People who have lost the right hand below the elbow, but keep a strong elbow, need an arm that works all day without charging. This is a body-powered below-elbow prosthesis with a gripping hand, for a teenager or small adult. The wearer puts it on alone, wears it under a loose sleeve, and meets sweat and rain but not immersion. Fitting clinics sell it and look after it.

It is a middle-priced product: cost matters, but fit and grip come first. The maker builds orthopaedic devices from body scans, 200 of this arm a year. No two forearms are alike, so hard tooling can't be paid back, and one bench technician assembles each arm.

| Need | Target or limit |
|---|---|
| Limb (reference wearer) | 60 × 63 mm at 43 mm beyond the elbow axis; ends at 130 mm |
| Upper arm | 200 to 220 mm round |
| Elbow axis to fingertip, as the sound arm | 350 ± 10 mm |
| Width across the four knuckles | 75 ± 5 mm |
| Width at the elbow | 105 mm at most |
| Mass | goal 300 g, limit 380 g |
| Elbow bend left free | 105° or more |
| Pinch on a 10 mm object, elbow at 105° | 7 N or more |
| Held in the hand | 1 kg |
| Bag on a 30 mm handle, arm hanging | 10 kg (98 N) |
| Knock on a fingertip | 25 N backward, 29 N sideways |
| Drinks can | 66 mm across |
| Effort asked of any body joint | 3 N m at most |
| Hand turned by the other hand | palm down to palm up, holding 0.5 N m |
| Worn parts changed at the clinic | hand tools, 1 hour |
| Standard | ISO 22523 |

## Design

## What the loads ask

The pinch and the bag pull the design two ways. A pinch is wanted with the elbow bent; a bag hangs from a straight arm. One kilogram between two fingertips needs 9.8 N of friction. The bag puts 98 N on three hooked fingers, far more than a wearer can hold by effort.

## Where the work comes from

| Choice | Taken | Set aside, and why |
|---|---|---|
| Body movement | Elbow bend draws a cord | Shoulder harness: straps across the back, hard to put on alone under a shirt |
| Direction | Cord closes, springs open | Springs that close: they would have to hold the bag, and the wearer would fight them at every opening |
| Sharing the pull | Index finger on its own spring, the other three on a whippletree, a balance bar | Even split over four: about 51 N a finger at 105°, a 5 N pinch before losses |
| Thumb | Latched by a catch | Held by the cord: at 120°, 122 N × 5 mm = 0.6 N m, where the 15 N pinch asks 1.0 |
| Middle joints | Driven by a rigid link | A second tendon and spring in every finger |

## From elbow to cord

A full fist takes 8.1 mm of slider travel. The cord pulls the crosshead through a sheave, 2 to 1, so it must move 16.2 mm. Over 90° that sets a cord radius of 16.2 / 1.57 = 10.3 mm, hence a 19.4 mm drum on the cuff. The last 30° of the 120° range squeeze.

The cord passes the elbow through a shroud on the shell, then runs in a PTFE liner with 35 mm bends. It leaves the forearm on the wrist's axis, so turning the hand doesn't change its length. A ratchet dial on the cuff takes up slack.

## Two springs that share and limit

The crosshead pushes two sliders, each through a 14 N/mm spring shut in with 4.6 mm of preload (64 N). A finger that touches early doesn't stop the rest. If all fingers are blocked open at 120°, the crosshead travels 10.8 mm and each spring reaches 64 + 10.8 × 14 = 215 N. The cord sees half the sum, 215 N, or about 250 N with rubbing (estimated). At 10.3 mm that is 2.6 N m at the elbow.

## An index finger built for pinching

At 105° the crosshead has moved 9.4 mm. On a 10 mm object the index slider stops at 5.3 mm, so its spring pulls 64 + 4.1 × 14 = 122 N. With the other fingers' 5 mm lever and a 75 mm fingertip arm, that gives 8 N, and under 7 N after losses of a quarter to a third. The index link is therefore hinged under the knuckle, which raises the lever to about 7.9 mm: 12.9 N, or 8.6 to 9.6 N after losses.

The thumb's catch is a printed tongue, 8 × 2.2 mm, standing on the rim of the palm's collar. At a 15 mm lever, 1.0 N m puts about 65 N on it, 4 MPa in compression.

## Carrying with a straight arm

A straight elbow lets the cord go, so the bag needs another path. A knob in the back of the hand turns a cam onto a shelf of the three-finger slider, which keeps the slider from going back. Its flats hold 5.1, 5.8 or 6.9 mm of stroke, for handles up to 32, 25 and 19 mm. The cam sees an estimated 680 N; cord and dial see none of it. The carry lock is cut from 7075, and a stainless plate of 4 × 7.6 × 1.5 mm faces the shelf. A nylon cam on bare nylon would bear on as little as 24 mm², at 29 MPa, and could creep until the bag dropped; the nylon under the plate still bears 22 MPa, and that round the whippletree's dowel 680 / (3 × 7.6) = 30 MPa.

## What each axis needs and gets

| Axis | Needs | Gets |
|---|---|---|
| Elbow, 0 to 120° | 2.6 N m from the wearer | 9 mm shoulder screws, anchored in aluminium bushes |
| Wrist, 0 to 180° in 45° steps | 0.5 N m held | three balls: 3 × 20 N × 19 mm × tan 40° = 0.96 N m |
| Index knuckle | 7 N at the tip | 8.6 N or more at 105° |
| Thumb base, 21° | 1.0 N m held | catch, 65 N in compression |

There are no motors. The dial's ratchet and the cam hold by themselves.

## Pieces, materials and processes

| Pieces | Material | Process at 200 a year | What it asks of the shape |
|---|---|---|---|
| Shell, socket, cuff, wrist ring, palm, cover, sliders, mounts, finger segments | PA12 | nylon powder printing; no tooling, each arm its own size | ways out for powder, 0.3 mm between moving pieces, reamed bearings |
| Links, crosshead, whippletree | 7075-T6 | milling | few setups, slots for standard cutters |
| Carry lock | 7075-T6 | turning, then milling | flats of cam and grip cut from the side |
| Joint heads | 6061-T6 | milling | outline cut from one side |
| Guide rods, sheaves, spring cap, ear bushes, elbow pivots | 7075-T6 | turning | finished from bar |
| Wrist spigot | 6061-T6 | turning | journal and groove in one chucking |
| Knuckle and middle pins | stainless 303 | turning | tapped, so a screw draws them out |
| Index plate, shelf plate; elbow washers | stainless 304; acetal | laser cutting | flat |
| Fingertips, palm pad | silicone | cast in shut moulds | even skins |
| Grip springs; return and take-up springs | spring steel; stainless 304 | coiling | ground ends on the grip springs, hooks on the return springs |
| Strap, lining, tab | fabric, foam, leather | cut from sheet | set to the arm's curve |

The shell and socket have 1.2 mm walls. The socket is a separate piece on two screws, so it can be remade when the limb changes.

Bought parts are the dial reel, cord, liner, ceramic eyelets, ball plungers, wrapped and plain bushes, dowels and grooved pins, binding posts, O-ring, shim, circlip, inserts and screws.

## Building and servicing it

1. Ream the printed seats; press in bushes and eyelets; melt in inserts.
2. Build each digit on its own mount; once its joints are pinned, hook in the spring, glue on the end segment and pull on the tip.
3. Glue the shelf plate into the three-finger slider; build the splitter (crosshead, springs, sliders and whippletree) on the bench with its tendons hitched, then fit idler and take-up spring into the palm, lower the splitter in and push in the guide rods.
4. Fit the carry lock, push in the five digits with one screw each, and thread their tendons.
5. Fit liner, index plate, spigot and wrist ring to the shell; screw on the hand; lead the main cord.
6. Close the back cover; fit socket and cuff; set every tendon under its two clamp screws.

For new tendons the hand, its back cover, the digits and the carry lock come off, a screw in each rod's tapped end draws it, and the splitter lifts out. The whippletree's dowel sits in a blind seat for good, so tendons are changed with it in place.

## Check against the brief

The carry lock and the face of its shelf are metal, and no arm may go to a wearer without both, nor without two things that the model still lacks: metal bushes round the whippletree's dowel and a stop for the dial. The buyer's answer on the mass goal isn't in yet.

| Target | Verdict |
|---|---|
| Limb and upper arm | met: socket 60 × 63 mm inside, 135 mm deep from the elbow axis; strap 200 to 225 mm |
| Reach | met, 351 mm |
| Knuckle width | met, about 73 mm |
| Elbow width | met, 95 mm over pivot head and cuff |
| Mass | goal missed; limit of 380 g not shown until an arm is weighed, since the estimate is only 8% under it: 345 g, and 3 g that the metal in carry lock and shelf adds, make about 348 g. With walls already at 1.2 mm, the 48 g over the goal can't be shed cheaply: will the buyer accept them? |
| Elbow bend | met, 120° |
| Pinch | to be tested; 8.6 N by sums, with the losses estimated |
| 1 kg in the hand | to be tested with the elbow well bent: between two fingertips, with a third of the pinch lost, it needs friction of 9.8 / (2 × 8.6) = 0.57 at 105° and 0.68 at 90°. At 60° the pinch is too weak, and only the carry lock can hold such a load, by a handle |
| 10 kg bag | to be tested; for carrying, not for leaving hung, since nylon creeps and the bag could drop. The carry lock and the face of the slider's shelf are metal, for 3 g more, but the whippletree's dowel presses its nylon seats as hard as a cam would a bare shelf: before release they need metal bushes, which aren't in the model yet. Then the test must leave 98 N hanging for hours, to show whether the nylon left in fingers, slider and palm holds too |
| Fingertip knocks | to be tested; sideways, 29 N × 62 mm over cheeks 8.5 mm apart puts 25 MPa on the knuckle bores |
| 66 mm can | goes in only with the thumb unlatched and cord let out: about 79 mm of opening, 57 mm latched; the grip, with the thumb then held by the cord alone, to be tested |
| Effort | met by estimate, 2.6 N m, with no extra cord wound in. Each 2 mm wound in at the dial adds about 0.17 N m, so 3 N m is reached at about 5 mm: the dial needs a stop there, which the model lacks |
| Put on alone, under a loose sleeve | to be tested on wearers; the left hand closes one strap by its tab |
| Wrist | met, 180° and 0.96 N m |
| Sweat and rain | to be tested; the plated grip springs, the circlip and the steel shim are the likeliest to rust, and any that do must be changed for stainless ones |
| Clinic service in 1 hour | hand tools suffice; time to be tested |
| ISO 22523 | to be tested |
| Cost | not costed |

The main trade-off is that grip fades as the elbow straightens. The dial can firm it, but the fingers then start part closed.

design.py (build123d, millimetres) builds the pieces and their assembly, and ends with product, the parts list, where each made piece names the folder of its shop programs. Its other words: bodies: what moves as one, the first standing still; joins: how the copies of a body hold; joints: a tree, each at 0 in the pose drawn; after: joints that move first; holds_by: the pair that keeps a setting, or hand, or load; flexible: thin and springy; stops: copies that meet at the end of a range; loops: pins that close a linkage; couples: gears, screws, belts and cables; followers: pushed along until they touch; springs: their two ends; cables: drawn only; order: each copy with the way it comes from, and how far; show: about six seconds of the product at work; stands: false if it is held, hung or bolted down; mounted: what a wall, door or bench holds; in_place: wound, tied or threaded where it sits; limbs: a latch, tab or flap that bends as part of its piece; carries: the load of its use; yearly: how many are made in a year; spec: the ratings, loads, sizes and flows of such a product; drives: what moves each axis; tools: tool points with their payload. Part 1 of 3:

FILE: design.py
"""Right below-elbow prosthesis, worked by the wearer's elbow through a cord."""
import math
from functools import cache
from itertools import accumulate

from build123d import *


# The arm's frame: origin in the middle of the shell's wrist face, z to the fingers, x to the thumb, y to the back of the hand.
WRIST_HEIGHT = 250
GAP = 0.3  # between sintered pieces that pass each other
SEAT = 0.2  # between sintered pieces that sit in each other
GLUE_GAP = 0.15
RUN = 0.1  # a reamed bearing over its pin
PRESS, METAL_PRESS = 0.05, 0.02  # a pin in reamed nylon: 2% of strain at most; a pin or bush in reamed aluminium
UP = (Align.CENTER, Align.CENTER, Align.MIN)
DOWN = (Align.CENTER, Align.CENTER, Align.MAX)

# A digit's frame: origin on the knuckle, z along it, y to its back; it bends about +x. Points are (y, z).
KNUCKLES = {  # place, and pitch, fan and roll of the mount
    "little": ((-29, 3.5, 93.2), (-2, -4, -3)),
    "ring": ((-11.5, 3, 98), (-2, -1.5, -3)),
    "middle": ((6, 3, 100.4), (1, 0, -3)),
    "index": ((23.7, 2.5, 100), (5.5, -0.5, -3)),
    "thumb": ((23.7, -31.5, 54), (66.5, -3.5, 180)),
}
THUMB_SET = 18  # from its open stop to where it opposes the index finger
CATCH_SEAT, CATCH_SLOPE, CATCH_ROOT = (18.2, -2.2), 26, (12.4, 18)  # a tongue in the thumb's back latches it there on the collar's rim
CATCH_WIDTH, CATCH_THICK, CATCH_SLIT, CATCH_PRESS = 8, 2.2, 0.6, 6.5  # pressed in by so many degrees it lets the thumb open
CATCH_ROOM, CHIN_START = 3, 4  # the thumb's chin lands so many degrees past the catch, and so far before the pin: the tongue has room to drop in
MIDDLE_PIVOT = (1, 35)
# The index finger only has to reach the thumb, so its link is hinged further back: its tendon has 1.6 times the lever, and its tip curls less.
LINK_PIVOT = {"digit": (-3.5, -4.5), "index": (0, -5)}
CRANK = (3.5, -5.5)  # the link's pin in the joint head, from the middle pivot
OPEN_BEND = 21  # of the middle joint
BOW_PIN = {"digit": (-5.3, -0.5), "index": (-4.8, 1.6)}  # the tendon passes over it
HEEL_PIN, ANCHOR_PIN = (5, -4.5), (5, -25.5)  # the return spring's hooks
KNUCKLE_PIN, MIDDLE_PIN, LINK_PIN, CRANK_PIN = (4, 15.6), (3, 13.6), (2.5, 10), (2.5, 8)  # diameter, length
SHORT_PIN, LONG_PIN, STEM_PIN = (2.5, 6), (2, 14), (2, 8)  # bow, heel and anchor
KNUCKLE_PIN_THREAD, MIDDLE_PIN_THREAD = (3, 0.5, 4), (2, 0.4, 3)  # size, pitch and depth, for a screw that draws the pin out
PIN_CHAMFER, PIN_KNURL, PIN_SHIFT, PIN_ROOM = 0.2, 2.5, 0.45, 0.1  # pressed flush with the open cheek, a pin stays clear of its hole's floor

LINK_WIDTH, FORK_GAP, TONGUE = 6, 3, 1.3
BLOCK_START, BLOCK_LENGTH, BLOCK_DEPTH, BLOCK_TILT = (-2.6, 7.3), 14.8, 7, 4.5
CLAMP_SCREWS, CLAMP_SCREW = (3.7, 11.2), (2.5, 5)  # places along the block; thread and length
CLAMP_HOLE, CLAMP_THREAD, DOG_POINT = (2.05, 5.5), 4.7, (1.5, 1.25)
TENDON_DEPTH, TENDON_HOLE, TENDON_MOUTH, CORD = 4.9, (1.5, 14.2), 2.4, 1.2
EYELET, EYELET_FLANGE, EYELET_BORE = (3.5, 3), (5, 1), 1.6  # ceramic, wherever a running cord leaves the nylon
CLAMPED = 0.6  # the screws' points squeeze the tendon to this against the floor of its hole
KNOT_HOLE = (1.85, TENDON_HOLE[1])  # diameter, place along the block: the tendon's tail comes out here and is knotted once it is set
KNOT_POCKET = 3.6  # in one side of the block's end, open to the back: the knot lies in it, clear of the joint head in a fist
EYE_RADIUS, EAR_RADIUS = 2.2, 3.8

HEAD_WIDTH, HEAD_RADIUS, HEAD_SLIT, SLIT_END, LOBE_RADIUS = 8, 4.4, 1.5, 2, 2.3
SHOULDER, TANG = 5.8, (5, -0.2, 3.2, 15)  # tang: width, from y, to y, to z

MOUNT_WIDTH, MOUNT_TOP, MOUNT_FOOT, MOUNT_FRONT, MOUNT_BACK = 10.6, -8.5, -16.5, -11.8, 14.5
STEM_WIDTH, STEM_END, STEM_FRONT, STEM_BACK, STEM_CORNER = 8, -28, 1.5, 8.2, 2.5
MOUNT_SCREW_Z, GUIDE_Y, LUG_RADIUS, FORK_BED = -12.5, -8, 4.5, -15
WEB_EYE, WEB_NECK, WEB_FOOT = 2.6, 4, (-5.5, 2.4)  # a third bearing for the link's pin, between the prongs: radius, width under it, from y and to y
FORK_FLOOR = {"digit": [(-8, MOUNT_TOP), (-7.6, -11), (-4.7, -11)], "index": [(-11, MOUNT_TOP), (-8.6, -11.2), (-4.7, -12.8)]}  # under the link

# Rows of a digit: z, half width, front, back, fullness of the section's front and back; the cheeks end in flat lands beside the link.
FINGER_ROWS = [(-10, 8, -10, 15.5, 4, 4), (-3, 8.3, -9.5, 15.5, 4.5, 3.8), (3, 8.3, -7.5, 14.5, 4.5, 3.6), (9, 7.5, -4, 12.5, 4.5, 3.4),
               (20, 7, -3, 10, 4.5, 3), (29, 7.2, -3, 10, 4, 3), (36, 7.3, -4.5, 9.5, 4, 3), (42, 7.1, -5, 9, 4, 3)]
THUMB_ROWS = [(-10, 10, -10.5, 14, 2.6, 2.6), (-3, 12, -10.5, 17, 2.6, 2.6), (4, 11.6, -7, 17, 3.6, 2.7), (11, 10.3, -4, 15.3, 4.5, 2.8),
              (20, 9, -3, 12.8, 4.5, 3), (29, 8.4, -3, 10.6, 4.5, 3.4), (36, 8.6, -4.5, 10.2, 4.5, 3.6), (42, 8.4, -5, 10, 4.5, 3.6)]
TIPS = {  # rows, then the z and y of the rounded end
    "finger": ([(SHOULDER, 5.9, -3.3, 6.4), (8, 7, -4.2, 7), (11, 7.3, -4.4, 7.1), (20, 7.1, -4.8, 6.4), (29, 7.2, -9.5, 3.6), (35, 6, -10.4, 0.6)], (42.5, -6)),
    "little": ([(SHOULDER, 5.9, -3.2, 6.4), (8, 6.7, -4.2, 7), (11, 6.9, -4.5, 7), (16, 6.9, -4.5, 6.7), (23, 6.8, -6.1, 5.5), (28, 6, -6.4, 3.9)], (35, -3.7)),
    "thumb": ([(SHOULDER, 7.6, -4.4, 6.4), (8, 8.4, -6, 6.8), (11, 8.6, -7, 6.3), (15, 8.3, -8, 5), (22, 9.1, -12.2, 2), (28, 8.5, -13.9, -2)], (34.5, -9.9)),
}
TIP_FULLNESS, TIP_WALL, END_WALL, BASE_WALL, BASE_POCKET = 2.3, 1.4, 1.3, 1.8, (6, 23.5)  # walls
THUMB_POCKET = ((8, 3), (17.6, 8, 9))  # place and size of a hollow in the thumb's thick cheeks
RETURN_SPRING_D, RETURN_SPRING_WIRE, RETURN_SPRING_COILS, RETURN_SPRING_FREE = 4.4, 0.5, 28, 21.3  # the free length is inside the hooks

# Rows of the palm and forearm: z, x from, x to, y from, y to, fullness.
PALM_ROWS = [(19, -24.3, 24.3, -24.3, 24.3, 2, 2), (28, -25, 25.5, -23.5, 23.5, 2.05, 2.05), (42, -29, 28, -23.5, 22.5, 2.4, 2.4), (58, -35, 29, -21, 22, 2.7, 3),
             (73, -39, 30.5, -15.5, 22.3, 3.1, 4), (86, -40.5, 32, -13.5, 22.5, 3.5, 4.8), (100, -41, 33, -13.5, 22.5, 3.5, 4.8)]
THENAR_ROWS = [(-36, -1, 17, -13, 12, 2.2), (-26, -8.5, 16, -13.8, 16.5, 2.2), (-17, -12, 14.5, -13.6, 18.6, 2.2), (-8, -13, 13.8, -13.4, 19.4, 2.3), (3, -13, 13.5, -13.4, 19.4, 2.4)]
THENAR_RIM = [(-16, -1.5), (-2, -7), (22, 1.5)]  # (y, z) of the collar round the thumb
KNUCKLE_ARCH = [(-46, 78.5), (-29, 85), (-11.5, 89.8), (6, 91.8), (22, 90.8), (38, 85.5)]  # (x, z) of the palm's end, at its front
ARCH_Y, ARCH_RISE = -8, 9  # it rises toward the back by this angle
PALM_WALL, PALM_FLOOR, KNUCKLE_WALL, SEAT_FLOOR, PALM_POCKETS = 2, 29.4, 8, 1.6, [(-52, -30), (-98, -82), (144, 228)]
ROOF_POCKETS = {"little": ((-8.2, 0.5, -12), (2.2, 13)), "index": ((-8.9, 9.2, -11.6), (3.4, 12))}  # beside a mount: place of the top, width and length
PAD_VIEW, PAD_SUNK, PAD_PROUD = -35, 0.8, 0.9
PAD_OUTLINE = [(-26.8, 66.5), (-20, 70), (-9, 73), (9, 73), (12.5, 58), (14.5, 45), (16.5, 28), (-13, 32), (-21.5, 40), (-26.8, 53)]
COVER_OUTLINE = [(-8, 20.5), (8, 20.5), (23, 27), (26.5, 52), (26.5, 73), (22, 83.5), (-7, 83.5), (-31.5, 71), (-31.5, 55), (-21, 30)]  # (x, z)
COVER_WALL, COVER_LEDGE, OPENING, BOSS_RADIUS = 1.2, 2, (29.8, 76.2), 3.2
SCREW_LAND, COVER_LAND = 2, 4.5  # under the heads of the mounts' and the hub's screws; the hub's third also holds the cover
PALM_SCREW, PALM_SCREW_WAY = (-6, -14.5, 81), (0.12, 1, -0.17)  # it slants to pass between two mounts
PALM_SCREW_SEAT, COVER_BOSS = 5, 31  # along that way

# Splitter. The cord pulls a crosshead by a sheave, 2 to 1, and goes on round an idler to the thumb.
# The crosshead pushes two sliders, each by its own spring: one for the index finger, one with a whippletree for the other three.
# The index slider is hooked over the crosshead. The finger slider is not: the crosshead's fork only presses on a cap on its spring.
ROD_X, GUIDE_ROD, ROD_THREAD, ROD_CHAMFER = {"finger": -4.6, "index": 13.4}, (4, 53), (2.5, 0.45, 5), 0.4  # the thread takes a screw that draws the rod out
ROD_BAR = 3.97  # 5/32 inch ground bar, which its hard coat brings up to the size that the wrapped bushes ask
WELL_FOOT, WELL_FLOOR, WELL_WALL, FENCE_TOP, ROD_BOSS = 22.5, 24, 1.2, 35, (7, 2)  # the sliders go down into a well in the palm's floor; boss: diameter, height
GRIP_SPRING_D, GRIP_SPRING_WIRE, GRIP_SPRING_COILS, GRIP_SPRING_LENGTH, GRIP_SPRING_FREE = 16, 2.2, 6.5, 32, 36.6
STROKE, SLIDER_SEAT, SLIDER_WALL, SLIDER_EDGE, SLIDER_GUIDE = {"finger": 8.1, "index": 7.5}, 2.6, 1.3, 2.9, 4  # the walls end so far past the rod
SPRING_PILOT, GUIDE_NECK, SPRING_CAP, CAP_CHAMFER = (11.3, 1.2), (9, 4.5), (14.6, 4.3, 0.8), 0.3  # diameter and length; the cap: diameter, bore, thickness
CAP_CUP = (GUIDE_NECK[0] + 2 * GAP, GUIDE_NECK[1] + GAP)
GUIDE_FRONT, GUIDE_MOUTH = 1.8, 2  # the finger slider's upper guide is so much thicker toward the palm, where the rod bears, and relieved so deep
STIRRUP_BORE = GRIP_SPRING_D / 2 + GAP
STIRRUP_RADIUS = STIRRUP_BORE + SLIDER_WALL
SLIDER_FOOT = WELL_FLOOR + STROKE["finger"]
SPRING_TOP = SLIDER_FOOT + SLIDER_SEAT + GRIP_SPRING_LENGTH
CAP_TOP, DECK, SLIDER_TOP, TOWER_TOP = SPRING_TOP + SPRING_CAP[2], 69.4, 72, 75
SLEEVE, GUIDE_BUSH, SHEAVE_BUSH = (7.4, 11), (4, 5.5, 4), (3, 4.5, 3)  # diameter, length; bushes: bore, outside, length
FORK_WIDTH, FORK_PAST, TOWER_WIDTH, TOWER_START, CROSSHEAD_BACK, CORNER = 11.8, 1.5, 8.6, -3, 10.5, 1.65  # the fork's prongs reach so far past the rod
SHEAVE_D, SHEAVE_ROOT, SHEAVE_WIDTH, SHEAVE_GROOVE, SHEAVE_PIN, HITCH_PIN, HITCH_SLOT = 9.6, 7.4, 3, 2, (3, 10), (3, 6), 2
SHEAVE_X, SHEAVE_Z, KEEPER_GAP = sum(ROD_X.values()) / 2, 71.8, 0.5  # a keeper stands so far off a rim, less than half the cord
TAKE_UP_D, TAKE_UP_WIRE, TAKE_UP_COILS, TAKE_UP_FREE, TAKE_UP_SEAT = 4.4, 0.35, 8, 18.5, (ROD_X["index"], 6.4, 19.4)
TAKE_UP_LENGTH = SLIDER_FOOT - TAKE_UP_SEAT[2]
EYELET_BOSS, IDLER, IDLER_AXIS = 7.4, (9.2, -15.8, 37), (0.05, 1, -0.25)
INDEX_HITCH, HITCH_EAR = (-30, 10.3, 69.2), (2.7, 4)  # angle and radius from the rod, z; how far its ears reach beside and over the pin
TREE_PIVOT, TREE_SKEW, TREE_ARMS, TREE_HUB, TREE_EAR, TREE_SWING = (-14, -11.6, 52.5), 10, (-6.5, 13), 3.3, 2.5, 22
SPINE_CORNER, TREE_SLOT, CLEVIS = 4, (25, 3), (8, 3, 4.2, 4.8)  # slant of a slot's floor, its distance from the pin; width, outer and inner cheek, height over the pin
TREE_PIN, TREE_BOSS = (3, 14), 6  # the whippletree's pivot, a hardened dowel, and a boss round its end on the outer cheek
LOCK, LOCK_SHAFT, LOCK_CAM, LOCK_CRADLE, LOCK_TIP = (-21.6, 60.8), 6, (-5, 2.6), 10, (3.5, 2)  # cam: from y, to y; tip: diameter, length
LOCK_THROWS, LOCK_STEP, LOCK_TURN, SHELF_EDGE = (5.1, 5.8, 6.9), 22, 90, 1.5  # three flats, for handles of up to 32, 25 and 19; degrees from one to the next
LOCK_SETTINGS = [LOCK_TURN - n * LOCK_STEP for n in reversed(range(len(LOCK_THROWS)))]
SHELF, SHELF_FLARE = LOCK[1] - LOCK_SHAFT / 2 - GAP, 32
SHELF_PLATE = (4, LOCK_CAM[1] - LOCK_CAM[0], 1.5)  # the shelf's metal face: reach from its edge, length along the cam, thickness
SHELF_ROOT, GUSSET, CLEVIS_BRACE = 4, (2.4, 3.4), (3.5, 5.6)  # the radius at the shelf's root; gusset: reach, width; brace: width, its knee over the pin
KNOB_D, KNOB, KNOB_COLLAR, KNOB_GRIP, LOCK_RING, LOCK_RING_Y = 11, (13.4, 20.8), (13, 1.2), (3, 4), (8, 2), 16.2  # knob: from y, to y; grip: width, height

# Wrist
RING_D, RING_TOP_D, RING_LENGTH, RING_GROOVES, RING_GROOVE = 51, 48.6, 19, 24, (1.3, 1)
HUB_D, HUB_BORE, HUB_TOP = 38, 27, 27.6  # the ring's hub inside the palm
HUB_SCREWS, HUB_SCREW_Z, HUB_POCKETS = (-114, -66, 90), 24.3, [(-38, 62), (118, 218)]
PLATE_D, PLATE_THICK, DETENT_RADIUS, DETENT_HOLE, DETENTS = 44.5, 0.91, 19, 4.2, 8
PLATE_TRACK, PLATE_SPOKE, PLATE_HUB = 3, 7, 15.4  # widths of the balls' track and of a spoke under each screw
PLUNGERS, PLUNGER, PLUNGER_COLLAR = (7.5, 142.5, 232.5), (8, 9), (8.5, 1.1)
BALL_D, BALL_OUT, RING_FLOOR = 6.5, 1.9, 1.3
RING_WALL, RING_POCKET, RING_ROOF = 2.2, 13.9, 16.4  # the pockets' inner radius and their depth
FLANGE_D, FLANGE_THICK, JOURNAL_D, SPIGOT_BORE, PILOT_LENGTH = 28.4, 2.6, 12, 9.5, 4
FLANGE_SCREWS, FLANGE_CIRCLE, WRIST_STOP = (30, 150, 270), 10.4, 90
FLANGE_HOLES, FLANGE_HOLE = (192, 228, 312, 348), 5  # they lighten the flange and the shell's end
WRIST_RANGE = 180  # from palm down, past thumb up, to palm up
FLANGE_TOP = PLATE_THICK + FLANGE_THICK
BUSH_D, BUSH_LENGTH, BUSH_FLANGE, BUSH_SEAT = 14, 15, 20, 18
CIRCLIP_Z, CIRCLIP_GROOVE, CIRCLIP_SLOT = BUSH_SEAT + 1.5, 11.5, 1.1  # groove to DIN 471 for a 12 shaft
SPIGOT_TOP = CIRCLIP_Z + 2.6
STOP_PIN, STOP_PIN_SEAT, STOP_PIN_FOOT, JOURNAL_PLAY, SPIGOT_CHAMFER = (4, 14), 3.97, -4.5, 0.04, 0.5
SUNK_HOLE = (3.4, 6.72)  # for ISO 10642 M3

# Forearm
SHELL_ROWS = [(-192, -39.5, 39.5, -28, 46, 2.4), (-175, -41, 41, -31, 45, 2.4), (-155, -43, 42, -33, 43, 2.35), (-135, -42, 40, -33.8, 40.5, 2.3),
              (-110, -39, 36.5, -33, 38, 2.25), (-75, -35, 33.5, -31, 34, 2.15), (-38, -30.5, 29.8, -28.3, 30, 2.05), (0, -25.5, 25.5, -25.5, 25.5, 2)]
SOCKET_ROWS = [(-160, -31.8, 31.8, -30.6, 38.2, 2.3), (-135, -31.2, 31.2, -29.4, 35.8, 2.3), (-110, -30.2, 30.2, -29, 33.8, 2.25),
               (-85, -28.6, 28.8, -28.4, 31.6, 2.2), (-64, -26.4, 27.2, -27.6, 29.6, 2.1)]
SOCKET_END, SOCKET_WALL, SHELL_WALL, SHELL_END_WALL = (-42, -3), 1.2, 1.2, (2.6, 5.6)
END_WINDOW, WEB_WINDOW = (12.2, 8), ((17, -17), 15)  # radius and width of two in the shell's end; place and diameter of one in the conduit's web
SOCKET_VENT, SOCKET_VENTS = 5.8, [(-119, 30, (-40, -20, 0, 180, 200, 220)), (-113, 18, (20, 160)),
                                  (-86, 21, range(-50, 231, 20)), (-63, 18, (-50, -10, 10, 50, 70, 110, 130, 170, 190, 230))]  # z, length, angles
SOCKET_RIBS, SOCKET_RIB = 6, (2.4, -73, -63)  # width, from z, to z
APRON_WIDTH, APRON = 13, [(-27.6, -104), (-20, -104), (-20, -21), (-34.5, -21)]  # (y, z); it rises smoothly out of the socket's front
BRIM, BRIM_WIDTH, BRIM_RADIUS = 1.6, (0, -2, 3.5), 1.2  # how much thicker the socket's rounded brim is, and how far up it reaches
SHELL_RIM = [(-45, -143), (-27, -143), (-14, -153), (-2, -174), (1, -190), (23.5, -190), (24.5, -158), (28, -131), (36, -115), (60, -109)]  # (y, z)
SOCKET_RIM = [(-45, -166), (-17, -144), (10, -144), (22, -122), (30, -104), (60, -98)]
SLOT_WIDTH, SLOT_START, SLOT_X = 8.4, -24, 0
RIM_SCREW_Z, RIM_SCREW_X, RIM_SCREW_SUNK = -136, (-15, 15), 0.35
RIM_SEAT, POST, POST_HEAD, POST_HOLE = 2.5, (4.2, 2), (8.4, 1), 4.4  # the shell's thickness there; the binding post's barrel and head
LINER_D, LINER_BORE, LINER_BEND, CONDUIT_D, CONDUIT_END, POWDER_HOLES = 3, 1.8, 35, 5.2, 6, 8
PILOT_FLOOR = 0.6 - PILOT_LENGTH
LINER_ANGLE, LINER_PATH = 177.5, [(39.6, -157), (38.6, -135), (28.6, -50), (0, -24), (0, PILOT_FLOOR - EYELET[1])]  # (radius, z)

# Elbow and cuff
ELBOW = (12, -178)  # (y, z)
EAR_INSIDE, EAR_FACE, EAR_D = 34.4, 40.4, 23
EAR_DISH, EAR_WALL = (12.5, 32.5, 5), 3  # radii and depth of the dish round each ear
WASHER_D, WASHER_THICK = 22, 1
EAR_BUSH, EAR_BUSH_FLANGE, EAR_BUSH_CHAMFER = 14 + PRESS, (17, 1), 0.3
DISC_D, DISC_INSIDE, DISC_FACE = 22, 43, 46.2
DRUM_D, ELBOW_RANGE = 19.4, 120  # the cord's drum behind the disc
SHROUD_ROWS = [(-183, -44.6, -37, -6, 6, 2.4), (-175, -45.5, -36, -9, 9, 2.2), (-165, -45, -35, -13, 12, 2), (-153, -43.7, -35, -13, 13, 2), (-140, -41.6, -35, -8, 10, 2)]  # over the cord
PIVOT_HEAD, PIVOT_D, PIVOT_THREAD, PIVOT_SLOT = (15.5, 1.5), 9, (6, 5.8), (1.6, 0.7)
PIVOT_SUNK, PIVOT_RELIEF, PIVOT_PITCH, PIVOT_CHAMFER = 0.5, (4.7, 1.5), 1, 0.6
ELBOW_LUG, LUG_REBATE = ((7.6, 11), (60, 110)), 1.6  # radii and angles of the lug that stops the straight elbow
CORD_ARM_ROWS = [(-240, -34, -27, 1, 23, 4), (-228, -36.4, -28, 1.5, 21, 4), (-212, -41, -35.2, 1.6, 18, 5), (-198, -45, -39.2, 1.4, 18.5, 5),
                 (-191, -46, -40.9, 1.2, 20, 7), (-181, -46.1, -41, 1.2, 21.5, 7)]
FAR_ARM_ROWS = [(-240, 41, 46.5, 26.5, 38.5, 4), (-228, 41.5, 47.8, 24, 40, 4), (-212, 42.8, 47.4, 14, 33, 5), (-198, 43.1, 46.5, 5.5, 24.5, 5),
                (-189, 43.1, 46.1, 2.8, 21.5, 5), (-181, 43.1, 46.1, 2.5, 21.5, 5)]
RIB_ROWS = [(-226, -35, -30.5, 3, 10, 3), (-211, -40, -34.6, 1.4, 10, 4), (-201, -43.2, -36.8, 1.4, 9.5, 4), (-194, -44.6, -37.4, 1.6, 9, 4)]  # carries the cord down the arm
CUFF_CORD = [(-35.4, 7, -231.5), (-34.6, 6.8, -224), (-37.6, 5.4, -211), (-40.1, 4.3, -202), (-41.3, 3.8, -193)]
CUFF_FOOT, CUFF_TOP, CUFF_WALL, CUFF_ENDS = -250, -228, 4, (236, 0)
WING_NOTCH = (224, 7, 2.5)  # in the top edge, behind the wing's end: angle, length, depth
NOSE, BACK = ((-7.5, -7), 13.5), ((0, 19.5), 27)  # centre and radius of the arcs inside the strap
FLANK = ((20.4, 26), 20)  # with it the loop is 200 round inside the lining, and 225 with half the lap let out
STRAP_THICK, STRAP_WIDTH, STRAP_LAP = 3, 20, (28, 51)  # lap: the inner end's straight, and the degrees that the outer end goes on round it
LINING_THICK, LINING_TAIL = 3, 13
VENTS, VENT, FAR_WINDOW = ((BACK, 110), (FLANK, 92)), (24, 12), ((16, -199), (28.5, -221), 8)  # in the cuff's band and its far arm
STRAP_POSTS = ((BACK, 150), (FLANK, 48))  # arc and angle
TAB, TAB_ALONG = (15, 18, 1), 14
DIAL, DIAL_SEAT, DIAL_D, DIAL_HEIGHT, REEL = (7, -238), 41.3, 16, 4.6, (15, 6.5)
DIAL_NOTCHES = (3, -100)  # number, and angle of the first
DIAL_BOSS = [(0, 9.6, 9.3), (8, 12.4, 10), (17, 22, 10.4)]  # depth below the dial's seat, half length, half width
REEL_SCREW_SEAT = DIAL_SEAT - REEL[1] - 2.6


# ---------------------------------------------------------------- shaping helpers

def turned(point, angle, about=(0, 0)):
    """A point of a plane, turned counter-clockwise."""
    u, v, a = point[0] - about[0], point[1] - about[1], math.radians(angle)
    return about[0] + u * math.cos(a) - v * math.sin(a), about[1] + u * math.sin(a) + v * math.cos(a)


def polar(radius, angle, about=(0, 0)):
    return turned((about[0] + radius, about[1]), angle, about)


def bearing(start, end):
    return math.degrees(math.atan2(end[1] - start[1], end[0] - start[0]))


def section(z, x0, x1, y0, y1, fullness, back=None, count=24):
    """A closed outline at height z; fullness 2 is an ellipse, 5 nearly square; back: that of the +y half, if it differs."""
    points = []
    for k in range(count):
        c, s = polar(1, 30 + 360 * k / count)
        n = back if back and s > 0 else fullness
        r = (abs(c) ** n + abs(s) ** n) ** (-1 / n)
        points.append(Vector((x0 + x1 + (x1 - x0) * r * c) / 2, (y0 + y1 + (y1 - y0) * r * s) / 2, z))
    return Wire([Edge.make_spline(points, periodic=True, parameters=list(range(count + 1)))])


def even(rows, count):
    """Rows at even steps, on curves that pass through the given ones and never overshoot them."""
    steps = [math.hypot(b[0] - a[0], max(abs(v - u) for u, v in zip(a[1:5], b[1:5]))) for a, b in zip(rows, rows[1:])]
    rates = [[(v - u) / h for u, v in zip(a, b)] for a, b, h in zip(rows, rows[1:], steps)]
    slopes = [rates[0], *([2 * p * q / (p + q) if p * q > 0 else 0 for p, q in zip(a, b)] for a, b in zip(rates, rates[1:])), rates[-1]]
    starts, out = [0, *accumulate(steps)], []
    for i in range(count):
        s = i * starts[-1] / (count - 1)
        k = max(j for j in range(len(steps)) if starts[j] <= s)
        t, h = (s - starts[k]) / steps[k], steps[k]
        out.append([(1 + 2 * t) * (1 - t) ** 2 * a + t * (1 - t) ** 2 * h * p + t * t * (3 - 2 * t) * b + t * t * (t - 1) * h * q
                    for a, b, p, q in zip(rows[k], rows[k + 1], slopes[k], slopes[k + 1])])
    return out


def skin(rows, inset=0, end=None, count=16):
    """A smooth solid along z through rows, made smaller all round by inset; end (z, y) closes it with a dome."""
    rows = [(z, x0 + inset, x1 - inset, y0 + inset, y1 - inset, *n) for z, x0, x1, y0, y1, *n in rows]
    if end:
        z, x0, x1, y0, y1, n = rows[-1]
        x, y = (x0 + x1) / 2, (y0 + y1) / 2
        for size, rise in ((0.85, 0.42), (0.65, 0.72), (0.4, 0.91), (0.12, 1)):
            middle = y + (end[1] - y) * rise
            rows.append((z + (end[0] - inset - z) * rise, x + (x0 - x) * size, x + (x1 - x) * size, middle + (y0 - y) * size, middle + (y1 - y) * size, n))
    return Solid.make_loft([section(*row) for row in even(rows, count + 10 * bool(end))])


def centred(rows):
    return [(z, -half, half, front, back, *(rest or [TIP_FULLNESS])) for z, half, front, back, *rest in rows]


def across(point, x=0):
    """The place of a pin or hole that runs along +x through the point (y, z)."""
    return Location(Plane((x, *point), x_dir=(0, 1, 0), z_dir=(1, 0, 0)))


def backward(point, y, way=1):
    """The place of a screw or hole that runs along y through the point (x, z)."""
    return Location(Plane((point[0], y, point[1]), x_dir=(1, 0, 0), z_dir=(0, way, 0)))


def palm_screw(depth):
    """On the axis of the cover's screw in the palm, facing out of the palm."""
    inward = Vector(PALM_SCREW_WAY).normalized()
    return Location(Plane(Vector(PALM_SCREW) + inward * depth, z_dir=-inward))


def radial(angle, radius, z):
    return Location(Plane((*polar(radius, angle), z), x_dir=(0, 0, 1), z_dir=(*polar(1, angle), 0)))


def elbow_place(side, x):
    """On the elbow's axis, facing outward; its x is the arm's y."""
    return Location(Plane((side * x, *ELBOW), x_dir=(0, 1, 0), z_dir=(side, 0, 0)))


# ---------------------------------------------------------------- digits

CRANK_OPEN = turned((MIDDLE_PIVOT[0] + CRANK[0], MIDDLE_PIVOT[1] + CRANK[1]), OPEN_BEND, MIDDLE_PIVOT)
RETURN_SPRING_LENGTH = {name: math.dist(turned(HEEL_PIN, bend), ANCHOR_PIN) + LONG_PIN[0] for name, bend in (("finger", 0), ("thumb", THUMB_SET))}  # round both pins
PIN_SEATS = [(point, d - tight, length / 2 - PIN_SHIFT + PIN_ROOM)  # in a base segment: place, diameter, and depth beyond its middle
             for point, (d, length), tight in (((0, 0), KNUCKLE_PIN, PRESS), (MIDDLE_PIVOT, MIDDLE_PIN, PRESS), (HEEL_PIN, LONG_PIN, 0))]


def link_kind(digit):
    return digit if digit in LINK_PIVOT else "digit"


def linkage(digit, bend):
    """The crossed four-bar: how far the link and the joint head have turned when the knuckle is bent so far."""
    foot, pivot = LINK_PIVOT[link_kind(digit)], turned(MIDDLE_PIVOT, bend)
    link, crank, span = math.dist(foot, CRANK_OPEN), math.hypot(*CRANK), math.dist(foot, pivot)
    way = bearing(foot, pivot) - math.degrees(math.acos((link ** 2 + span ** 2 - crank ** 2) / (2 * link * span)))
    return (way - bearing(foot, CRANK_OPEN) + 180) % 360 - 180, bearing(pivot, polar(link, way, foot)) - bearing((0, 0), CRANK)


def on_block(along, depth=0):
    """A point of the link's clamp block: along its face from the knuckle end, and below that face."""
    return turned((BLOCK_START[0] + depth, BLOCK_START[1] + along), -BLOCK_TILT, BLOCK_START)


def mount_place(digit):
    place, angles = KNUCKLES[digit]
    return Pos(place) * Rot(*angles)


def link_outline(kind):
    with BuildSketch() as outline:
        with BuildLine():
            under, over = polar(EYE_RADIUS, 160, CRANK_OPEN), polar(EYE_RADIUS, -25, CRANK_OPEN)
            Polyline(BLOCK_START, on_block(BLOCK_LENGTH), on_block(BLOCK_LENGTH, 2.2), under)
            ThreePointArc(under, polar(EYE_RADIUS, 70, CRANK_OPEN), over)
            FilletPolyline(over, on_block(BLOCK_LENGTH + 1.5, BLOCK_DEPTH), on_block(0, BLOCK_DEPTH), radius=4)
            chest = (-7.8, -2.5)
            if kind == "index":  # its prongs hook under the knuckle pin
                heel = [polar(LINK_PIN[0], angle, LINK_PIVOT[kind]) for angle in (90, 0, -70)]
                FilletPolyline(on_block(0, BLOCK_DEPTH), (-2.5, 1.8), (-2.5, heel[0][1]), heel[0], radius=2.2)
                ThreePointArc(*heel)
                ThreePointArc(heel[2], (-5.2, -6.8), chest)
            else:
                FilletPolyline(on_block(0, BLOCK_DEPTH), (-3.6, 1), (-0.7, -4.6), (-3.6, -9), radius=2.6)
                Polyline((-3.6, -9), (-7.2, -9), chest)
            ThreePointArc(chest, (-6.5, 3), BLOCK_START)
        make_face()
    return outline.sketch


def forked_link(kind):
    with BuildPart() as link:
        with BuildSketch(Plane.YZ):
            add(link_outline(kind))
        extrude(amount=LINK_WIDTH / 2, both=True)
        with Locations(Pos(0, *BLOCK_START) * Rot(-BLOCK_TILT, 0, 0)):
            Box(FORK_GAP, 40, 30, align=DOWN, mode=Mode.SUBTRACT)
            with Locations(*[(side * (TONGUE + LINK_WIDTH) / 2, 0, BLOCK_LENGTH) for side in (-1, 1)]):
                Box(LINK_WIDTH, 40, 30, align=UP, mode=Mode.SUBTRACT)
            with Locations(across((TENDON_DEPTH, BLOCK_LENGTH), TONGUE / 2)):
                Cylinder(KNOT_POCKET / 2, LINK_WIDTH, align=UP, mode=Mode.SUBTRACT)
                Box(BLOCK_DEPTH, KNOT_POCKET, LINK_WIDTH, align=(Align.MIN, Align.CENTER, Align.MIN), mode=Mode.SUBTRACT)
            with Locations((0, TENDON_DEPTH, 0)):
                Cylinder(TENDON_HOLE[0] / 2, TENDON_HOLE[1], align=UP, mode=Mode.SUBTRACT)
                Cone(TENDON_MOUTH / 2, 0, 0.3 * TENDON_MOUTH, align=UP, mode=Mode.SUBTRACT)
            with Locations(*[backward((0, along), 0) for along in CLAMP_SCREWS]):
                Cylinder(CLAMP_SCREW[0] / 2, CLAMP_THREAD, align=UP, mode=Mode.SUBTRACT)
                Cylinder(CLAMP_HOLE[0] / 2, CLAMP_HOLE[1], align=UP, mode=Mode.SUBTRACT)
        for point, d in ((LINK_PIVOT[kind], LINK_PIN[0] + RUN), (CRANK_OPEN, CRANK_PIN[0] + RUN), (BOW_PIN[kind], SHORT_PIN[0] - METAL_PRESS),
                         (on_block(KNOT_HOLE[1], TENDON_DEPTH), KNOT_HOLE[0])):
            with Locations(across(point)):
                Cylinder(d / 2, 2 * LINK_WIDTH, mode=Mode.SUBTRACT)
    return link.part


def make_link():
    return forked_link("digit")


def make_index_link():
    return forked_link("index")


def head_outline():
    _, front, back, end = TANG
    with BuildSketch() as outline:
        with BuildLine():
            chin, lobe_in, lobe_out = polar(HEAD_RADIUS, 231), polar(LOBE_RADIUS, 231, CRANK), polar(LOBE_RADIUS, 0, CRANK)
            ThreePointArc(polar(HEAD_RADIUS, 165), polar(HEAD_RADIUS, 200), chin)
            Line(chin, lobe_in)
            ThreePointArc(lobe_in, polar(LOBE_RADIUS, 300, CRANK), lobe_out)
            Line(lobe_out, (5.8, SHOULDER))
            FilletPolyline((5.8, SHOULDER), (back, SHOULDER), (back, end), (front, end), (front, SHOULDER), (-2.6, SHOULDER), radius=1.65)
            Line((-2.6, SHOULDER), polar(HEAD_RADIUS, 165))
        make_face()
    return outline.sketch


def make_joint_head():
    with BuildPart() as head:
        with BuildSketch(Plane.YZ):
            add(head_outline())
            Circle((MIDDLE_PIN[0] + RUN) / 2, mode=Mode.SUBTRACT)
            with Locations(CRANK):
                Circle((CRANK_PIN[0] - METAL_PRESS) / 2, mode=Mode.SUBTRACT)
        extrude(amount=HEAD_WIDTH / 2, both=True)
        with Locations((0, 0, SLIT_END)):
            Box(HEAD_SLIT, 30, 20, align=DOWN, mode=Mode.SUBTRACT)
        with Locations(*[(side * (TANG[0] + HEAD_WIDTH) / 2, 0, SHOULDER) for side in (-1, 1)]):
            Box(HEAD_WIDTH, 30, 20, align=UP, mode=Mode.SUBTRACT)
    return head.part


def base_segment(rows, ear_back, hollow, chin=None):
    """A channel, open to the palm side; chin: the bend at which its cheeks land on the palm."""
    with BuildPart() as pocket:  # between the pins
        add(skin(centred(rows), BASE_WALL))
        with Locations((0, 0, BASE_POCKET[0])):
            Box(40, 40, BASE_POCKET[1] - BASE_POCKET[0], align=UP, mode=Mode.INTERSECT)
    with BuildPart() as segment:
        add(skin(centred(rows)))
        with BuildSketch(Plane.YZ):
            with BuildLine():
                ear = [polar(EAR_RADIUS, angle, MIDDLE_PIVOT) for angle in (185, 120, 55)]
                ThreePointArc((0, MOUNT_TOP), polar(-MOUNT_TOP, 225), (MOUNT_TOP, 0))
                Polyline((MOUNT_TOP, 0), (-7, 12), (-2.3, 28), ear[0])
                ThreePointArc(*ear)
                FilletPolyline(ear[2], (ear_back, 33.5), (20, 12), (20, -1), (13, MOUNT_TOP), (0, MOUNT_TOP), radius=4)
            make_face()
            if chin:
                Polygon(*[turned(point, -chin) for point in ((0, 0), (MOUNT_TOP, 0), (MOUNT_TOP - 1, MOUNT_TOP - GAP), (-CHIN_START, MOUNT_TOP - GAP))], align=None)
        extrude(amount=15, both=True, mode=Mode.INTERSECT)
        for half, corners in ((MOUNT_WIDTH / 2 + SEAT, [(-15, -12), (8.4, -12), (8.4, -6), (hollow, -3.5), (hollow, 1), (hollow - 1.5, 7), (-15, 7)]),
                              (LINK_WIDTH / 2 + GAP, [(-15, 0), (hollow, 0), (hollow - 4.6, 21), (6.6, 24), (8.5, 29), (-15, 29)]),
                              (HEAD_WIDTH / 2 + SEAT, [(-15, 25), (0, 25), (5, 28.4), (15, 28.4), (15, 45), (-15, 45)])):
            with BuildSketch(Plane.YZ):
                Polygon(*corners, align=None)
            extrude(amount=half, both=True, mode=Mode.SUBTRACT)
        add(pocket.part, mode=Mode.SUBTRACT)
    return segment.part


def pinned(segment, side):
    """The pins' holes open on this side only."""
    with BuildPart() as drilled:
        add(segment)
        for point, d, floor in PIN_SEATS:
            with Locations(across(point, -side * floor)):
                Cylinder(d / 2, 30, align=UP if side > 0 else DOWN, mode=Mode.SUBTRACT)
    return drilled.part


def make_finger_base():
    return pinned(base_segment(FINGER_ROWS, 8.6, 12.4), 1)


def make_thumb_base():
    """The catch is a strut: its end is square to its length, so a pinch can't push it off its seat."""
    inner, outer = (turned(polar(side * CATCH_THICK / 2, CATCH_SLOPE, CATCH_SEAT), -THUMB_SET) for side in (-1, 1))
    (root_y, root_z), knee = CATCH_ROOT, BASE_POCKET[0]
    with BuildPart() as base:
        add(base_segment(THUMB_ROWS, 8.6, 14, THUMB_SET + CATCH_ROOM))
        with Locations(*[(side * (CATCH_WIDTH + CATCH_SLIT) / 2, root_y, root_z) for side in (-1, 1)]):
            Box(CATCH_SLIT, 12, root_z, align=DOWN, mode=Mode.SUBTRACT)
        with Locations((0, root_y, knee + 1)):
            Box(CATCH_WIDTH + 2 * CATCH_SLIT, 10, 20, align=(Align.CENTER, Align.MIN, Align.MAX), mode=Mode.SUBTRACT)
        with Locations((0, *THUMB_POCKET[0])):
            Box(*THUMB_POCKET[1], mode=Mode.SUBTRACT)
        with BuildSketch(Plane.YZ):
            Polygon(inner, outer, (17, 3), (16.4, knee + 1), (15.2, knee + 3), (14.2, knee + 3), (14.2, knee + 1), align=None)
        extrude(amount=CATCH_WIDTH / 2, both=True)
    return pinned(base.part, -1)


def knurled_pin(d, length, thread):
    """Hollow. Its upper end is knurled, to bite into the cheek, and tapped."""
    size, pitch, depth = thread
    with BuildPart() as pin:
        Cylinder(d / 2, length, align=UP)
        chamfer(pin.edges().filter_by(GeomType.CIRCLE), PIN_CHAMFER)
        Cylinder((size - pitch) / 2, length, align=UP, mode=Mode.SUBTRACT)
        with Locations((0, 0, length)):
            Cylinder(size / 2, depth, align=DOWN, mode=Mode.SUBTRACT)
    return pin.part


def make_knuckle_pin():
    return knurled_pin(*KNUCKLE_PIN, KNUCKLE_PIN_THREAD)


def make_middle_pin():
    return knurled_pin(*MIDDLE_PIN, MIDDLE_PIN_THREAD)


def plug_outline(grow=0):
    with BuildSketch() as outline:
        with Locations((0, (MOUNT_FRONT + MOUNT_BACK) / 2)):
            Rectangle(MOUNT_WIDTH + 2 * grow, MOUNT_BACK - MOUNT_FRONT + 2 * grow)
        fillet(outline.vertices().group_by(Axis.Y)[0], 4.5 + grow)
        fillet(outline.vertices().group_by(Axis.Y)[-1], 2.2 + grow)
    return outline.sketch


def plug_mount(kind):
    with BuildPart() as mount:
        with BuildSketch(Plane.XY.offset(MOUNT_FOOT)):
            add(plug_outline())
        extrude(amount=MOUNT_TOP - MOUNT_FOOT)
        chamfer(mount.edges().group_by(Axis.Z)[0], 0.5)
        with BuildSketch(Plane.YZ) as lugs:
            Polygon((-6.5, MOUNT_TOP), (3.3, MOUNT_TOP), (LUG_RADIUS, LUG_RADIUS), (-2.4, LUG_RADIUS), (-6.5, -3.6), align=None)
            fillet(lugs.vertices().filter_by(lambda v: v.Y > MOUNT_TOP + 1), 3.6)
            Polygon((0, MOUNT_TOP), (8, MOUNT_TOP), (7.6, -7.2), (0, -3.6), align=None)  # buttress, under the heel pin
            with Locations((0.7, 0)):  # more wall behind the bearing, inside the heel pin's swing
                Circle(LUG_RADIUS - 0.1)
        extrude(amount=MOUNT_WIDTH / 2, both=True)
        with BuildSketch(Plane.YZ) as stem:
            Polygon((STEM_FRONT, MOUNT_FOOT), (STEM_FRONT, STEM_END), (STEM_BACK, STEM_END), (STEM_BACK, MOUNT_FOOT), align=None)
            fillet(stem.vertices().group_by(Axis.Y)[0], STEM_CORNER)
        extrude(amount=STEM_WIDTH / 2, both=True)
        for half, corners in ((LINK_WIDTH / 2 + 0.2, [*FORK_FLOOR[kind], (-4.7, FORK_BED), (3.5, FORK_BED), (4, -5), (6, -2), (6, 6), (-8, 6)]),  # the link's fork
                              (RETURN_SPRING_D / 2 + GAP, [(2.4, -30), (8.6, -30), (9.2, 0), (2.4, 0)]),  # the spring, right through
                              (1, [(GUIDE_Y - 1, -14), (GUIDE_Y + 1, -14), (GUIDE_Y + 2, -8), (GUIDE_Y - 3.2, -8)])):  # the tendon
            with BuildSketch(Plane.YZ):
                Polygon(*corners, align=None)
            extrude(amount=half, both=True, mode=Mode.SUBTRACT)
        with BuildSketch(Plane.YZ):
            y, z = LINK_PIVOT[kind]
            Polygon((y + WEB_NECK / 2, z), (y - WEB_NECK / 2, z), *[(foot, FORK_BED) for foot in WEB_FOOT], align=None)
            with Locations((y, z)):
                Circle(WEB_EYE)
        extrude(amount=FORK_GAP / 2 - GAP, both=True)
        for point, d in (((0, 0), KNUCKLE_PIN[0] + RUN), (LINK_PIVOT[kind], LINK_PIN[0] + RUN), (ANCHOR_PIN, STEM_PIN[0])):
            with Locations(across(point)):
                Cylinder(d / 2, 2 * MOUNT_WIDTH, mode=Mode.SUBTRACT)
        with Locations(backward((0, MOUNT_SCREW_Z), MOUNT_BACK)):
            Cylinder(3.5 / 2, 7, align=DOWN, mode=Mode.SUBTRACT)  # heat-set insert M2.5
        with Locations((0, GUIDE_Y, MOUNT_FOOT)):
            Cylinder((EYELET[0] - PRESS) / 2, EYELET[1], align=UP, mode=Mode.SUBTRACT)
    return mount.part


def make_digit_mount():
    return plug_mount("digit")


def make_index_mount():
    return plug_mount("index")


def tip_skin(kind, inset=0):
    rows, end = TIPS[kind]
    return skin(centred(rows), inset, end)


def end_segment(kind, slant=0):
    """The powder leaves by the tang's pocket; slant: of the way that leads there, where the hollow lies to one side."""
    with BuildPart() as segment:
        add(tip_skin(kind, TIP_WALL))
        add(tip_skin(kind, TIP_WALL + END_WALL).split(Plane.XY.offset(TANG[3] - 1)), mode=Mode.SUBTRACT)
        if slant:
            with Locations(Pos(0, TANG[2] - 2, TANG[3] - 4) * Rot(slant, 0, 0)):
                Cylinder(2.1, 12, align=UP, mode=Mode.SUBTRACT)
        with BuildSketch(Plane.YZ):
            add(head_outline())
            offset(amount=GLUE_GAP)
        extrude(amount=TANG[0] / 2 + GLUE_GAP, both=True, mode=Mode.SUBTRACT)
    return segment.part


def tip_cover(kind):
    with BuildPart() as cover:
        add(tip_skin(kind))
        add(tip_skin(kind, TIP_WALL), mode=Mode.SUBTRACT)
    return cover.part


def make_finger_end():
    return end_segment("finger")


def make_little_end():
    return end_segment("little")


def make_thumb_end():
    return end_segment("thumb", 30)


def make_finger_tip():
    return tip_cover("finger")


def make_little_tip():
    return tip_cover("little")


def make_thumb_tip():
    return tip_cover("thumb")


def tube(outside, bore, length, align=UP):
    with BuildPart() as part:
        Cylinder(outside / 2, length, align=align)
        Cylinder(bore / 2, length, align=align, mode=Mode.SUBTRACT)
    return part.part


def make_finger_spring():
    return tube(RETURN_SPRING_D, RETURN_SPRING_D - 2 * RETURN_SPRING_WIRE, RETURN_SPRING_LENGTH["finger"])


def make_thumb_spring():
    return tube(RETURN_SPRING_D, RETURN_SPRING_D - 2 * RETURN_SPRING_WIRE, RETURN_SPRING_LENGTH["thumb"])


# ---------------------------------------------------------------- palm

FINGERS = [digit for digit in KNUCKLES if digit != "thumb"]


@cache
def palm_skin(inset=0):
    return skin(PALM_ROWS, inset)


def beyond_arch(drop=0, slope=ARCH_RISE):
    """All that lies past the palm's arched end, or past a surface so much below it."""
    rise = Vector(0, *polar(1, slope))
    with BuildPart() as room:
        with BuildSketch(Plane(Vector(0, ARCH_Y, -drop) - rise * 30, x_dir=(1, 0, 0), z_dir=(0, -1, 0))):
            with BuildLine():
                Spline(*KNUCKLE_ARCH)
                Polyline(KNUCKLE_ARCH[-1], (KNUCKLE_ARCH[-1][0], 130), (KNUCKLE_ARCH[0][0], 130), KNUCKLE_ARCH[0])
            make_face()
        extrude(amount=80, dir=rise)
    return room.part


def pad_zone(grow=0):
    facing = polar(1, PAD_VIEW - 90)
    with BuildPart() as zone:
        with BuildSketch(Plane((0, 0, 0), x_dir=(*polar(1, PAD_VIEW), 0), z_dir=(*facing, 0)).offset(14)) as outline:
            Polygon(*PAD_OUTLINE[::-1], align=None)
            for corner, radius in zip(PAD_OUTLINE, (1.5, 25, 25, 4, 40, 40, 3, 10, 20, 10)):
                fillet(outline.vertices().sort_by_distance((*corner, 0))[0], radius)
            if grow:
                offset(amount=grow)
        extrude(amount=30)
    return zone.part


def cover_zone(grow=0):
    with BuildPart() as zone:
        with BuildSketch(Plane.XZ.offset(-6)) as outline:
            Polygon(*COVER_OUTLINE, align=None)
            fillet(outline.vertices(), 6)
            if grow:
                offset(amount=grow)
        extrude(amount=-30)
    return zone.part

def thenar():
    with BuildPart() as boss:
        add(skin(THENAR_ROWS, count=10))
        with BuildSketch(Plane.YZ):
            with BuildLine():
                ThreePointArc(*THENAR_RIM)
                Polyline(THENAR_RIM[-1], (THENAR_RIM[-1][0], 10), (THENAR_RIM[0][0], 10), THENAR_RIM[0])
            make_face()
        extrude(amount=20, both=True, mode=Mode.SUBTRACT)
        with BuildSketch(Plane.YZ):  # a flat on the rim for the thumb's catch, and room inside the collar for the catch of the open thumb
            inner, outer = (polar(reach, CATCH_SLOPE, CATCH_SEAT) for reach in (-CATCH_THICK / 2, 3))
            Polygon((13, MOUNT_TOP - SEAT), (inner[0], MOUNT_TOP - SEAT), inner, outer, (outer[0], 3), (13, 3), align=None)
        extrude(amount=CATCH_WIDTH / 2 + CATCH_SLIT, both=True, mode=Mode.SUBTRACT)
    return boss.part


def thumb_cup():
    with BuildPart() as cup:
        add(skin(centred(THUMB_ROWS), -GAP))
        split(bisect_by=Plane.XY.offset(MOUNT_TOP - GAP))
    return cup.part


def palm_outside():
    with BuildPart() as palm:
        add(palm_skin())
        add(beyond_arch(), mode=Mode.SUBTRACT)
        fillet(palm.faces().sort_by(Axis.Z)[-1].edges(), 1.8)
        add(mount_place("thumb") * thenar())
        flank = min(palm.faces().filter_by(GeomType.BSPLINE), key=lambda face: face.bounding_box().min.Y)
        body = palm.faces().sort_by(SortBy.AREA)[-1]
        fillet([edge for edge in flank.edges() if edge in body.edges()], 5)
    return palm.part


def floor_eyelet():
    return Pos(SHEAVE_X, 0, WELL_FOOT + EYELET_FLANGE[1] - 0.1)


def idler_place():
    axis = Vector(IDLER_AXIS)
    return Location(Plane(IDLER, x_dir=Vector(0, 0, 1).cross(axis), z_dir=axis))


def idler_fork():
    """Stands on the palm's floor, tied to its front wall."""
    with BuildPart() as fork:
        with BuildSketch(Plane.XY.offset(SHEAVE_PIN[1] / 2)) as cheek:
            Polygon((-5.2, -9), (5.2, -9), (3.6, 4), (-3.6, 4), align=None)
            fillet(cheek.vertices().group_by(Axis.Y)[-1], 3.5)
        extrude(amount=-SHEAVE_PIN[1] - 4)
        with Locations((0, -SHEAVE_D / 2 - 0.6, 0)):
            Box(20, 20, SHEAVE_WIDTH + 2 * SEAT, align=(Align.CENTER, Align.MIN, Align.CENTER), mode=Mode.SUBTRACT)
    return fork.part


def lock_post():
    """Hangs from the palm's roof and backs the carry lock's shaft right over the cam; the faces of its notch stop the cam."""
    with BuildPart() as post:
        with BuildSketch(Plane.XY.offset(LOCK_CAM[0] - GAP)):
            Circle(LOCK_CRADLE / 2)
            Rectangle(5, 22, align=(Align.CENTER, Align.MAX))
            Circle(LOCK_SHAFT / 2 + SEAT, mode=Mode.SUBTRACT)
            add(sector((1, LOCK_CRADLE), (90 + LOCK_SETTINGS[0] - LOCK_TURN - LOCK_STEP / 2, 90 + LOCK_TURN + LOCK_STEP / 2)), mode=Mode.SUBTRACT)
        extrude(amount=LOCK_CAM[1] - LOCK_CAM[0] + GAP)
        with BuildSketch(Plane.XY.offset(LOCK_CAM[0] - GAP)):  # an eye for the shaft's tip
            Circle(LOCK_TIP[0] / 2 + 1.8)
            Rectangle(5, 22, align=(Align.CENTER, Align.MAX))
            Circle(LOCK_TIP[0] / 2 + GAP, mode=Mode.SUBTRACT)
        extrude(amount=GAP - LOCK_TIP[1])
    return post.part


def well_outline(grow=0):
    """Round both sliders."""
    with BuildSketch() as outline:
        with Locations((SHEAVE_X, 0)):
            SlotCenterToCenter(ROD_X["index"] - ROD_X["finger"], 2 * (STIRRUP_RADIUS + GAP + grow))
    return outline.sketch


def rod_posts():
    """They hang from the palm's roof; the web between them keeps the cord on the crosshead's sheave."""
    with BuildPart() as posts:
        with Locations(*[(x, 0, SLIDER_TOP) for x in ROD_X.values()]):
            Cylinder(ROD_BOSS[0] / 2, 12, align=UP)
        chamfer(posts.edges().group_by(Axis.Z)[0], 0.4)
        with Locations(*[(x, 0, OPENING[1]) for x in ROD_X.values()]):
            Cone(ROD_BOSS[0] / 2, 6.5, 10, align=UP)
        with Locations((SHEAVE_X, 0, SHEAVE_Z + SHEAVE_D / 2 + KEEPER_GAP)):
            Box(ROD_X["index"] - ROD_X["finger"], 3, 8, align=UP)
    return posts.part


def palm_room():
    """The hollow for the splitter, less the posts, the screw's boss and the mounts' seats that stand in it."""
    with BuildPart() as posts:
        with Locations((0, 0, PALM_FLOOR)):
            Box(100, 100, 30, align=DOWN)
        with Locations(palm_screw(0)):
            Cylinder(BOSS_RADIUS + 0.3, 90)
        with Locations((0, 0, TOWER_TOP + GAP)):
            Box(20, 30, 10, align=DOWN, mode=Mode.SUBTRACT)
        with Locations(*[mount_place(digit) * Pos(0, 0, MOUNT_FOOT - SEAT_FLOOR) for digit in FINGERS]):
            Box(MOUNT_WIDTH + 2 * (SEAT + SEAT_FLOOR), 50, 15, align=UP)
        with BuildSketch(Plane(mount_place("thumb")).offset(MOUNT_FOOT - SEAT_FLOOR)):
            add(plug_outline(SEAT + SEAT_FLOOR))
            Rectangle(MOUNT_WIDTH, 20, align=(Align.CENTER, Align.MIN))
        extrude(amount=10)
        with Locations((SHEAVE_X, -STIRRUP_RADIUS, FENCE_TOP)):  # the well's front wall goes on up, and keeps the finger slider from turning
            Box(6, WELL_WALL + 2 * GAP, 8, align=Align.MAX)
        add([rod_posts(), idler_place() * idler_fork(), backward(LOCK, 0) * lock_post()])
    with BuildPart() as room:
        add(palm_skin(PALM_WALL))
        add(beyond_arch(KNUCKLE_WALL, 0), mode=Mode.SUBTRACT)
        add(mount_place("thumb") * skin(THENAR_ROWS, PALM_WALL, count=10).split(Plane.XY.offset(MOUNT_TOP - GAP - PALM_WALL), Keep.BOTTOM))
        add(posts.part, mode=Mode.SUBTRACT)
    return room.part


def mount_seat():
    """The socket for a digit mount, with ways for its stem, eyelet and screw."""
    with BuildPart() as seat:
        with BuildSketch(Plane.XY.offset(MOUNT_FOOT)):
            add(plug_outline(SEAT))
        extrude(amount=-MOUNT_FOOT)
        with BuildSketch(Plane.XY.offset(MOUNT_FOOT)):
            with Locations((0, (STEM_FRONT + STEM_BACK) / 2 + 0.2)):
                Rectangle(STEM_WIDTH + 2 * GAP, STEM_BACK - STEM_FRONT + 1.2)
        extrude(amount=STEM_END - MOUNT_FOOT - 0.5)
        with BuildSketch(Plane.XY.offset(MOUNT_FOOT)):
            SlotCenterPoint((0, GUIDE_Y + 1.4), (0, GUIDE_Y), EYELET_FLANGE[0] + 1)
        extrude(amount=-2 * SEAT_FLOOR)
        with Locations(backward((0, MOUNT_SCREW_Z), MOUNT_BACK + SCREW_LAND)):
            Cylinder(2.9 / 2, 4, align=DOWN)
            Cylinder(5.3 / 2, 8, align=UP)
    return seat.part


def finger_dish():
    with BuildPart() as dish:
        for rise, width, length in ((-0.5, 18.6, 27.6), (7, 19.6, 32)):
            with BuildSketch(Plane.XY.offset(MOUNT_TOP + rise)):
                with Locations((0, 1.3)):
                    RectangleRounded(width, length, 5.5)
        loft()
        with Locations((0, -6, MOUNT_TOP - 2.2)):
            Cone(6.2, 10.2, 2.8, align=UP)
        with Locations((0, -6, MOUNT_TOP + 0.6)):
            Cylinder(10.2, 6, align=UP)
    return dish.part


def palm_holes():
    with BuildPart() as holes:
        with Locations((0, 0, HUB_TOP + GAP)):
            Cylinder(HUB_D / 2 + SEAT, 20, align=DOWN)
        with BuildSketch(Plane.XY.offset(HUB_TOP)):  # pockets in the wall round the hub
            for start, end in PALM_POCKETS:
                SlotArc(Edge.make_circle(HUB_D / 2 + 2.7, start_angle=start, end_angle=end), 2.4)
        extrude(amount=RING_LENGTH - HUB_TOP - 1)
        with Locations((0, 0, RING_LENGTH - 1)):
            Cone(HUB_D / 2 + 1.7, HUB_D / 2, 1.7, align=UP)
        with BuildSketch(Plane.XY.offset(WELL_FOOT)):  # the well hangs in the hub, and under it a cup for the take-up spring
            add(well_outline(WELL_WALL))
        extrude(amount=PALM_FLOOR - WELL_FOOT, mode=Mode.SUBTRACT)
        with Locations(Pos(TAKE_UP_SEAT) * Pos(0, 0, -1)):
            Cylinder(TAKE_UP_D / 2 + GAP + 1, 5, align=UP, mode=Mode.SUBTRACT)
        with BuildSketch(Plane.XY.offset(WELL_FLOOR)):
            add(well_outline())
        extrude(amount=SLIDER_FOOT - WELL_FLOOR + 2)
        with Locations(*[(x, 0, WELL_FLOOR) for x in ROD_X.values()]):
            Cylinder(ROD_BOSS[0] / 2, ROD_BOSS[1], align=UP, mode=Mode.SUBTRACT)
        with Locations(floor_eyelet()):
            Cylinder(EYELET_BOSS / 2, EYELET[1] - GAP, align=UP, mode=Mode.SUBTRACT)
            Cylinder((EYELET[0] - PRESS) / 2, EYELET[1], align=UP)
            Cylinder(EYELET_FLANGE[0] / 2 + SEAT, 2, align=DOWN)
        with Locations(*[(x, 0, WELL_FOOT) for x in ROD_X.values()]):
            Cylinder((GUIDE_ROD[0] - PRESS) / 2, GUIDE_ROD[1], align=UP)
        with Locations(idler_place()):
            Cylinder((SHEAVE_PIN[0] - PRESS) / 2, SHEAVE_PIN[1] + 2 * PIN_ROOM)
            with Locations((0, 0, SHEAVE_PIN[1])):  # a straight way for the reamer and the punch
                Cylinder(SHEAVE_PIN[0] / 2 + 0.6, 35, align=UP)
        with Locations(mount_place("thumb") * Pos(2, GUIDE_Y / 2, MOUNT_FOOT - 1)):  # a relief for the cord from the idler to the thumb
            Box(5, 8, 1, align=DOWN)
        for digit, (top, size) in ROOF_POCKETS.items():
            with BuildSketch(Plane(mount_place(digit) * Pos(top))):
                RectangleRounded(*size, 1)
            extrude(amount=-KNUCKLE_WALL)
        with Locations(TAKE_UP_SEAT):
            Cylinder(TAKE_UP_D / 2 + GAP, 6, align=UP)
        with Locations(*[radial(angle, HUB_D / 2 + SCREW_LAND, HUB_SCREW_Z) for angle in HUB_SCREWS]):
            Cylinder(2.9 / 2, 8)
        with Locations(*[radial(angle, HUB_D / 2 + SCREW_LAND, HUB_SCREW_Z) for angle in HUB_SCREWS[:2]]):
            Cylinder(5.1 / 2, 8, align=UP)
        with Locations(palm_screw(PALM_SCREW_SEAT)):
            Cylinder(2.9 / 2, 30, align=DOWN)
            Cylinder(5 / 2, 15, align=UP)
        with Locations(palm_screw(COVER_BOSS)):
            Cylinder(BOSS_RADIUS + 1.2, 10, align=DOWN)
    return holes.part


def make_palm():
    with BuildPart() as opening:
        add(cover_zone(-COVER_LEDGE))
        with Locations((0, 0, OPENING[0])):
            Box(100, 100, OPENING[1] - OPENING[0], align=UP, mode=Mode.INTERSECT)
    with BuildPart() as palm:
        add(palm_outside())
        add([pad_zone(SEAT) - palm_skin(PAD_SUNK), cover_zone() - palm_skin(COVER_WALL + 0.05)], mode=Mode.SUBTRACT)
        add(opening.part, mode=Mode.SUBTRACT)
        add(palm_room(), mode=Mode.SUBTRACT)
        with Locations(*[mount_place(digit) for digit in FINGERS]):
            add(finger_dish(), mode=Mode.SUBTRACT)
        add(mount_place("thumb") * thumb_cup(), mode=Mode.SUBTRACT)
        with Locations(*[mount_place(digit) for digit in KNUCKLES]):
            add(mount_seat(), mode=Mode.SUBTRACT)
        add(palm_holes(), mode=Mode.SUBTRACT)
    return palm.part
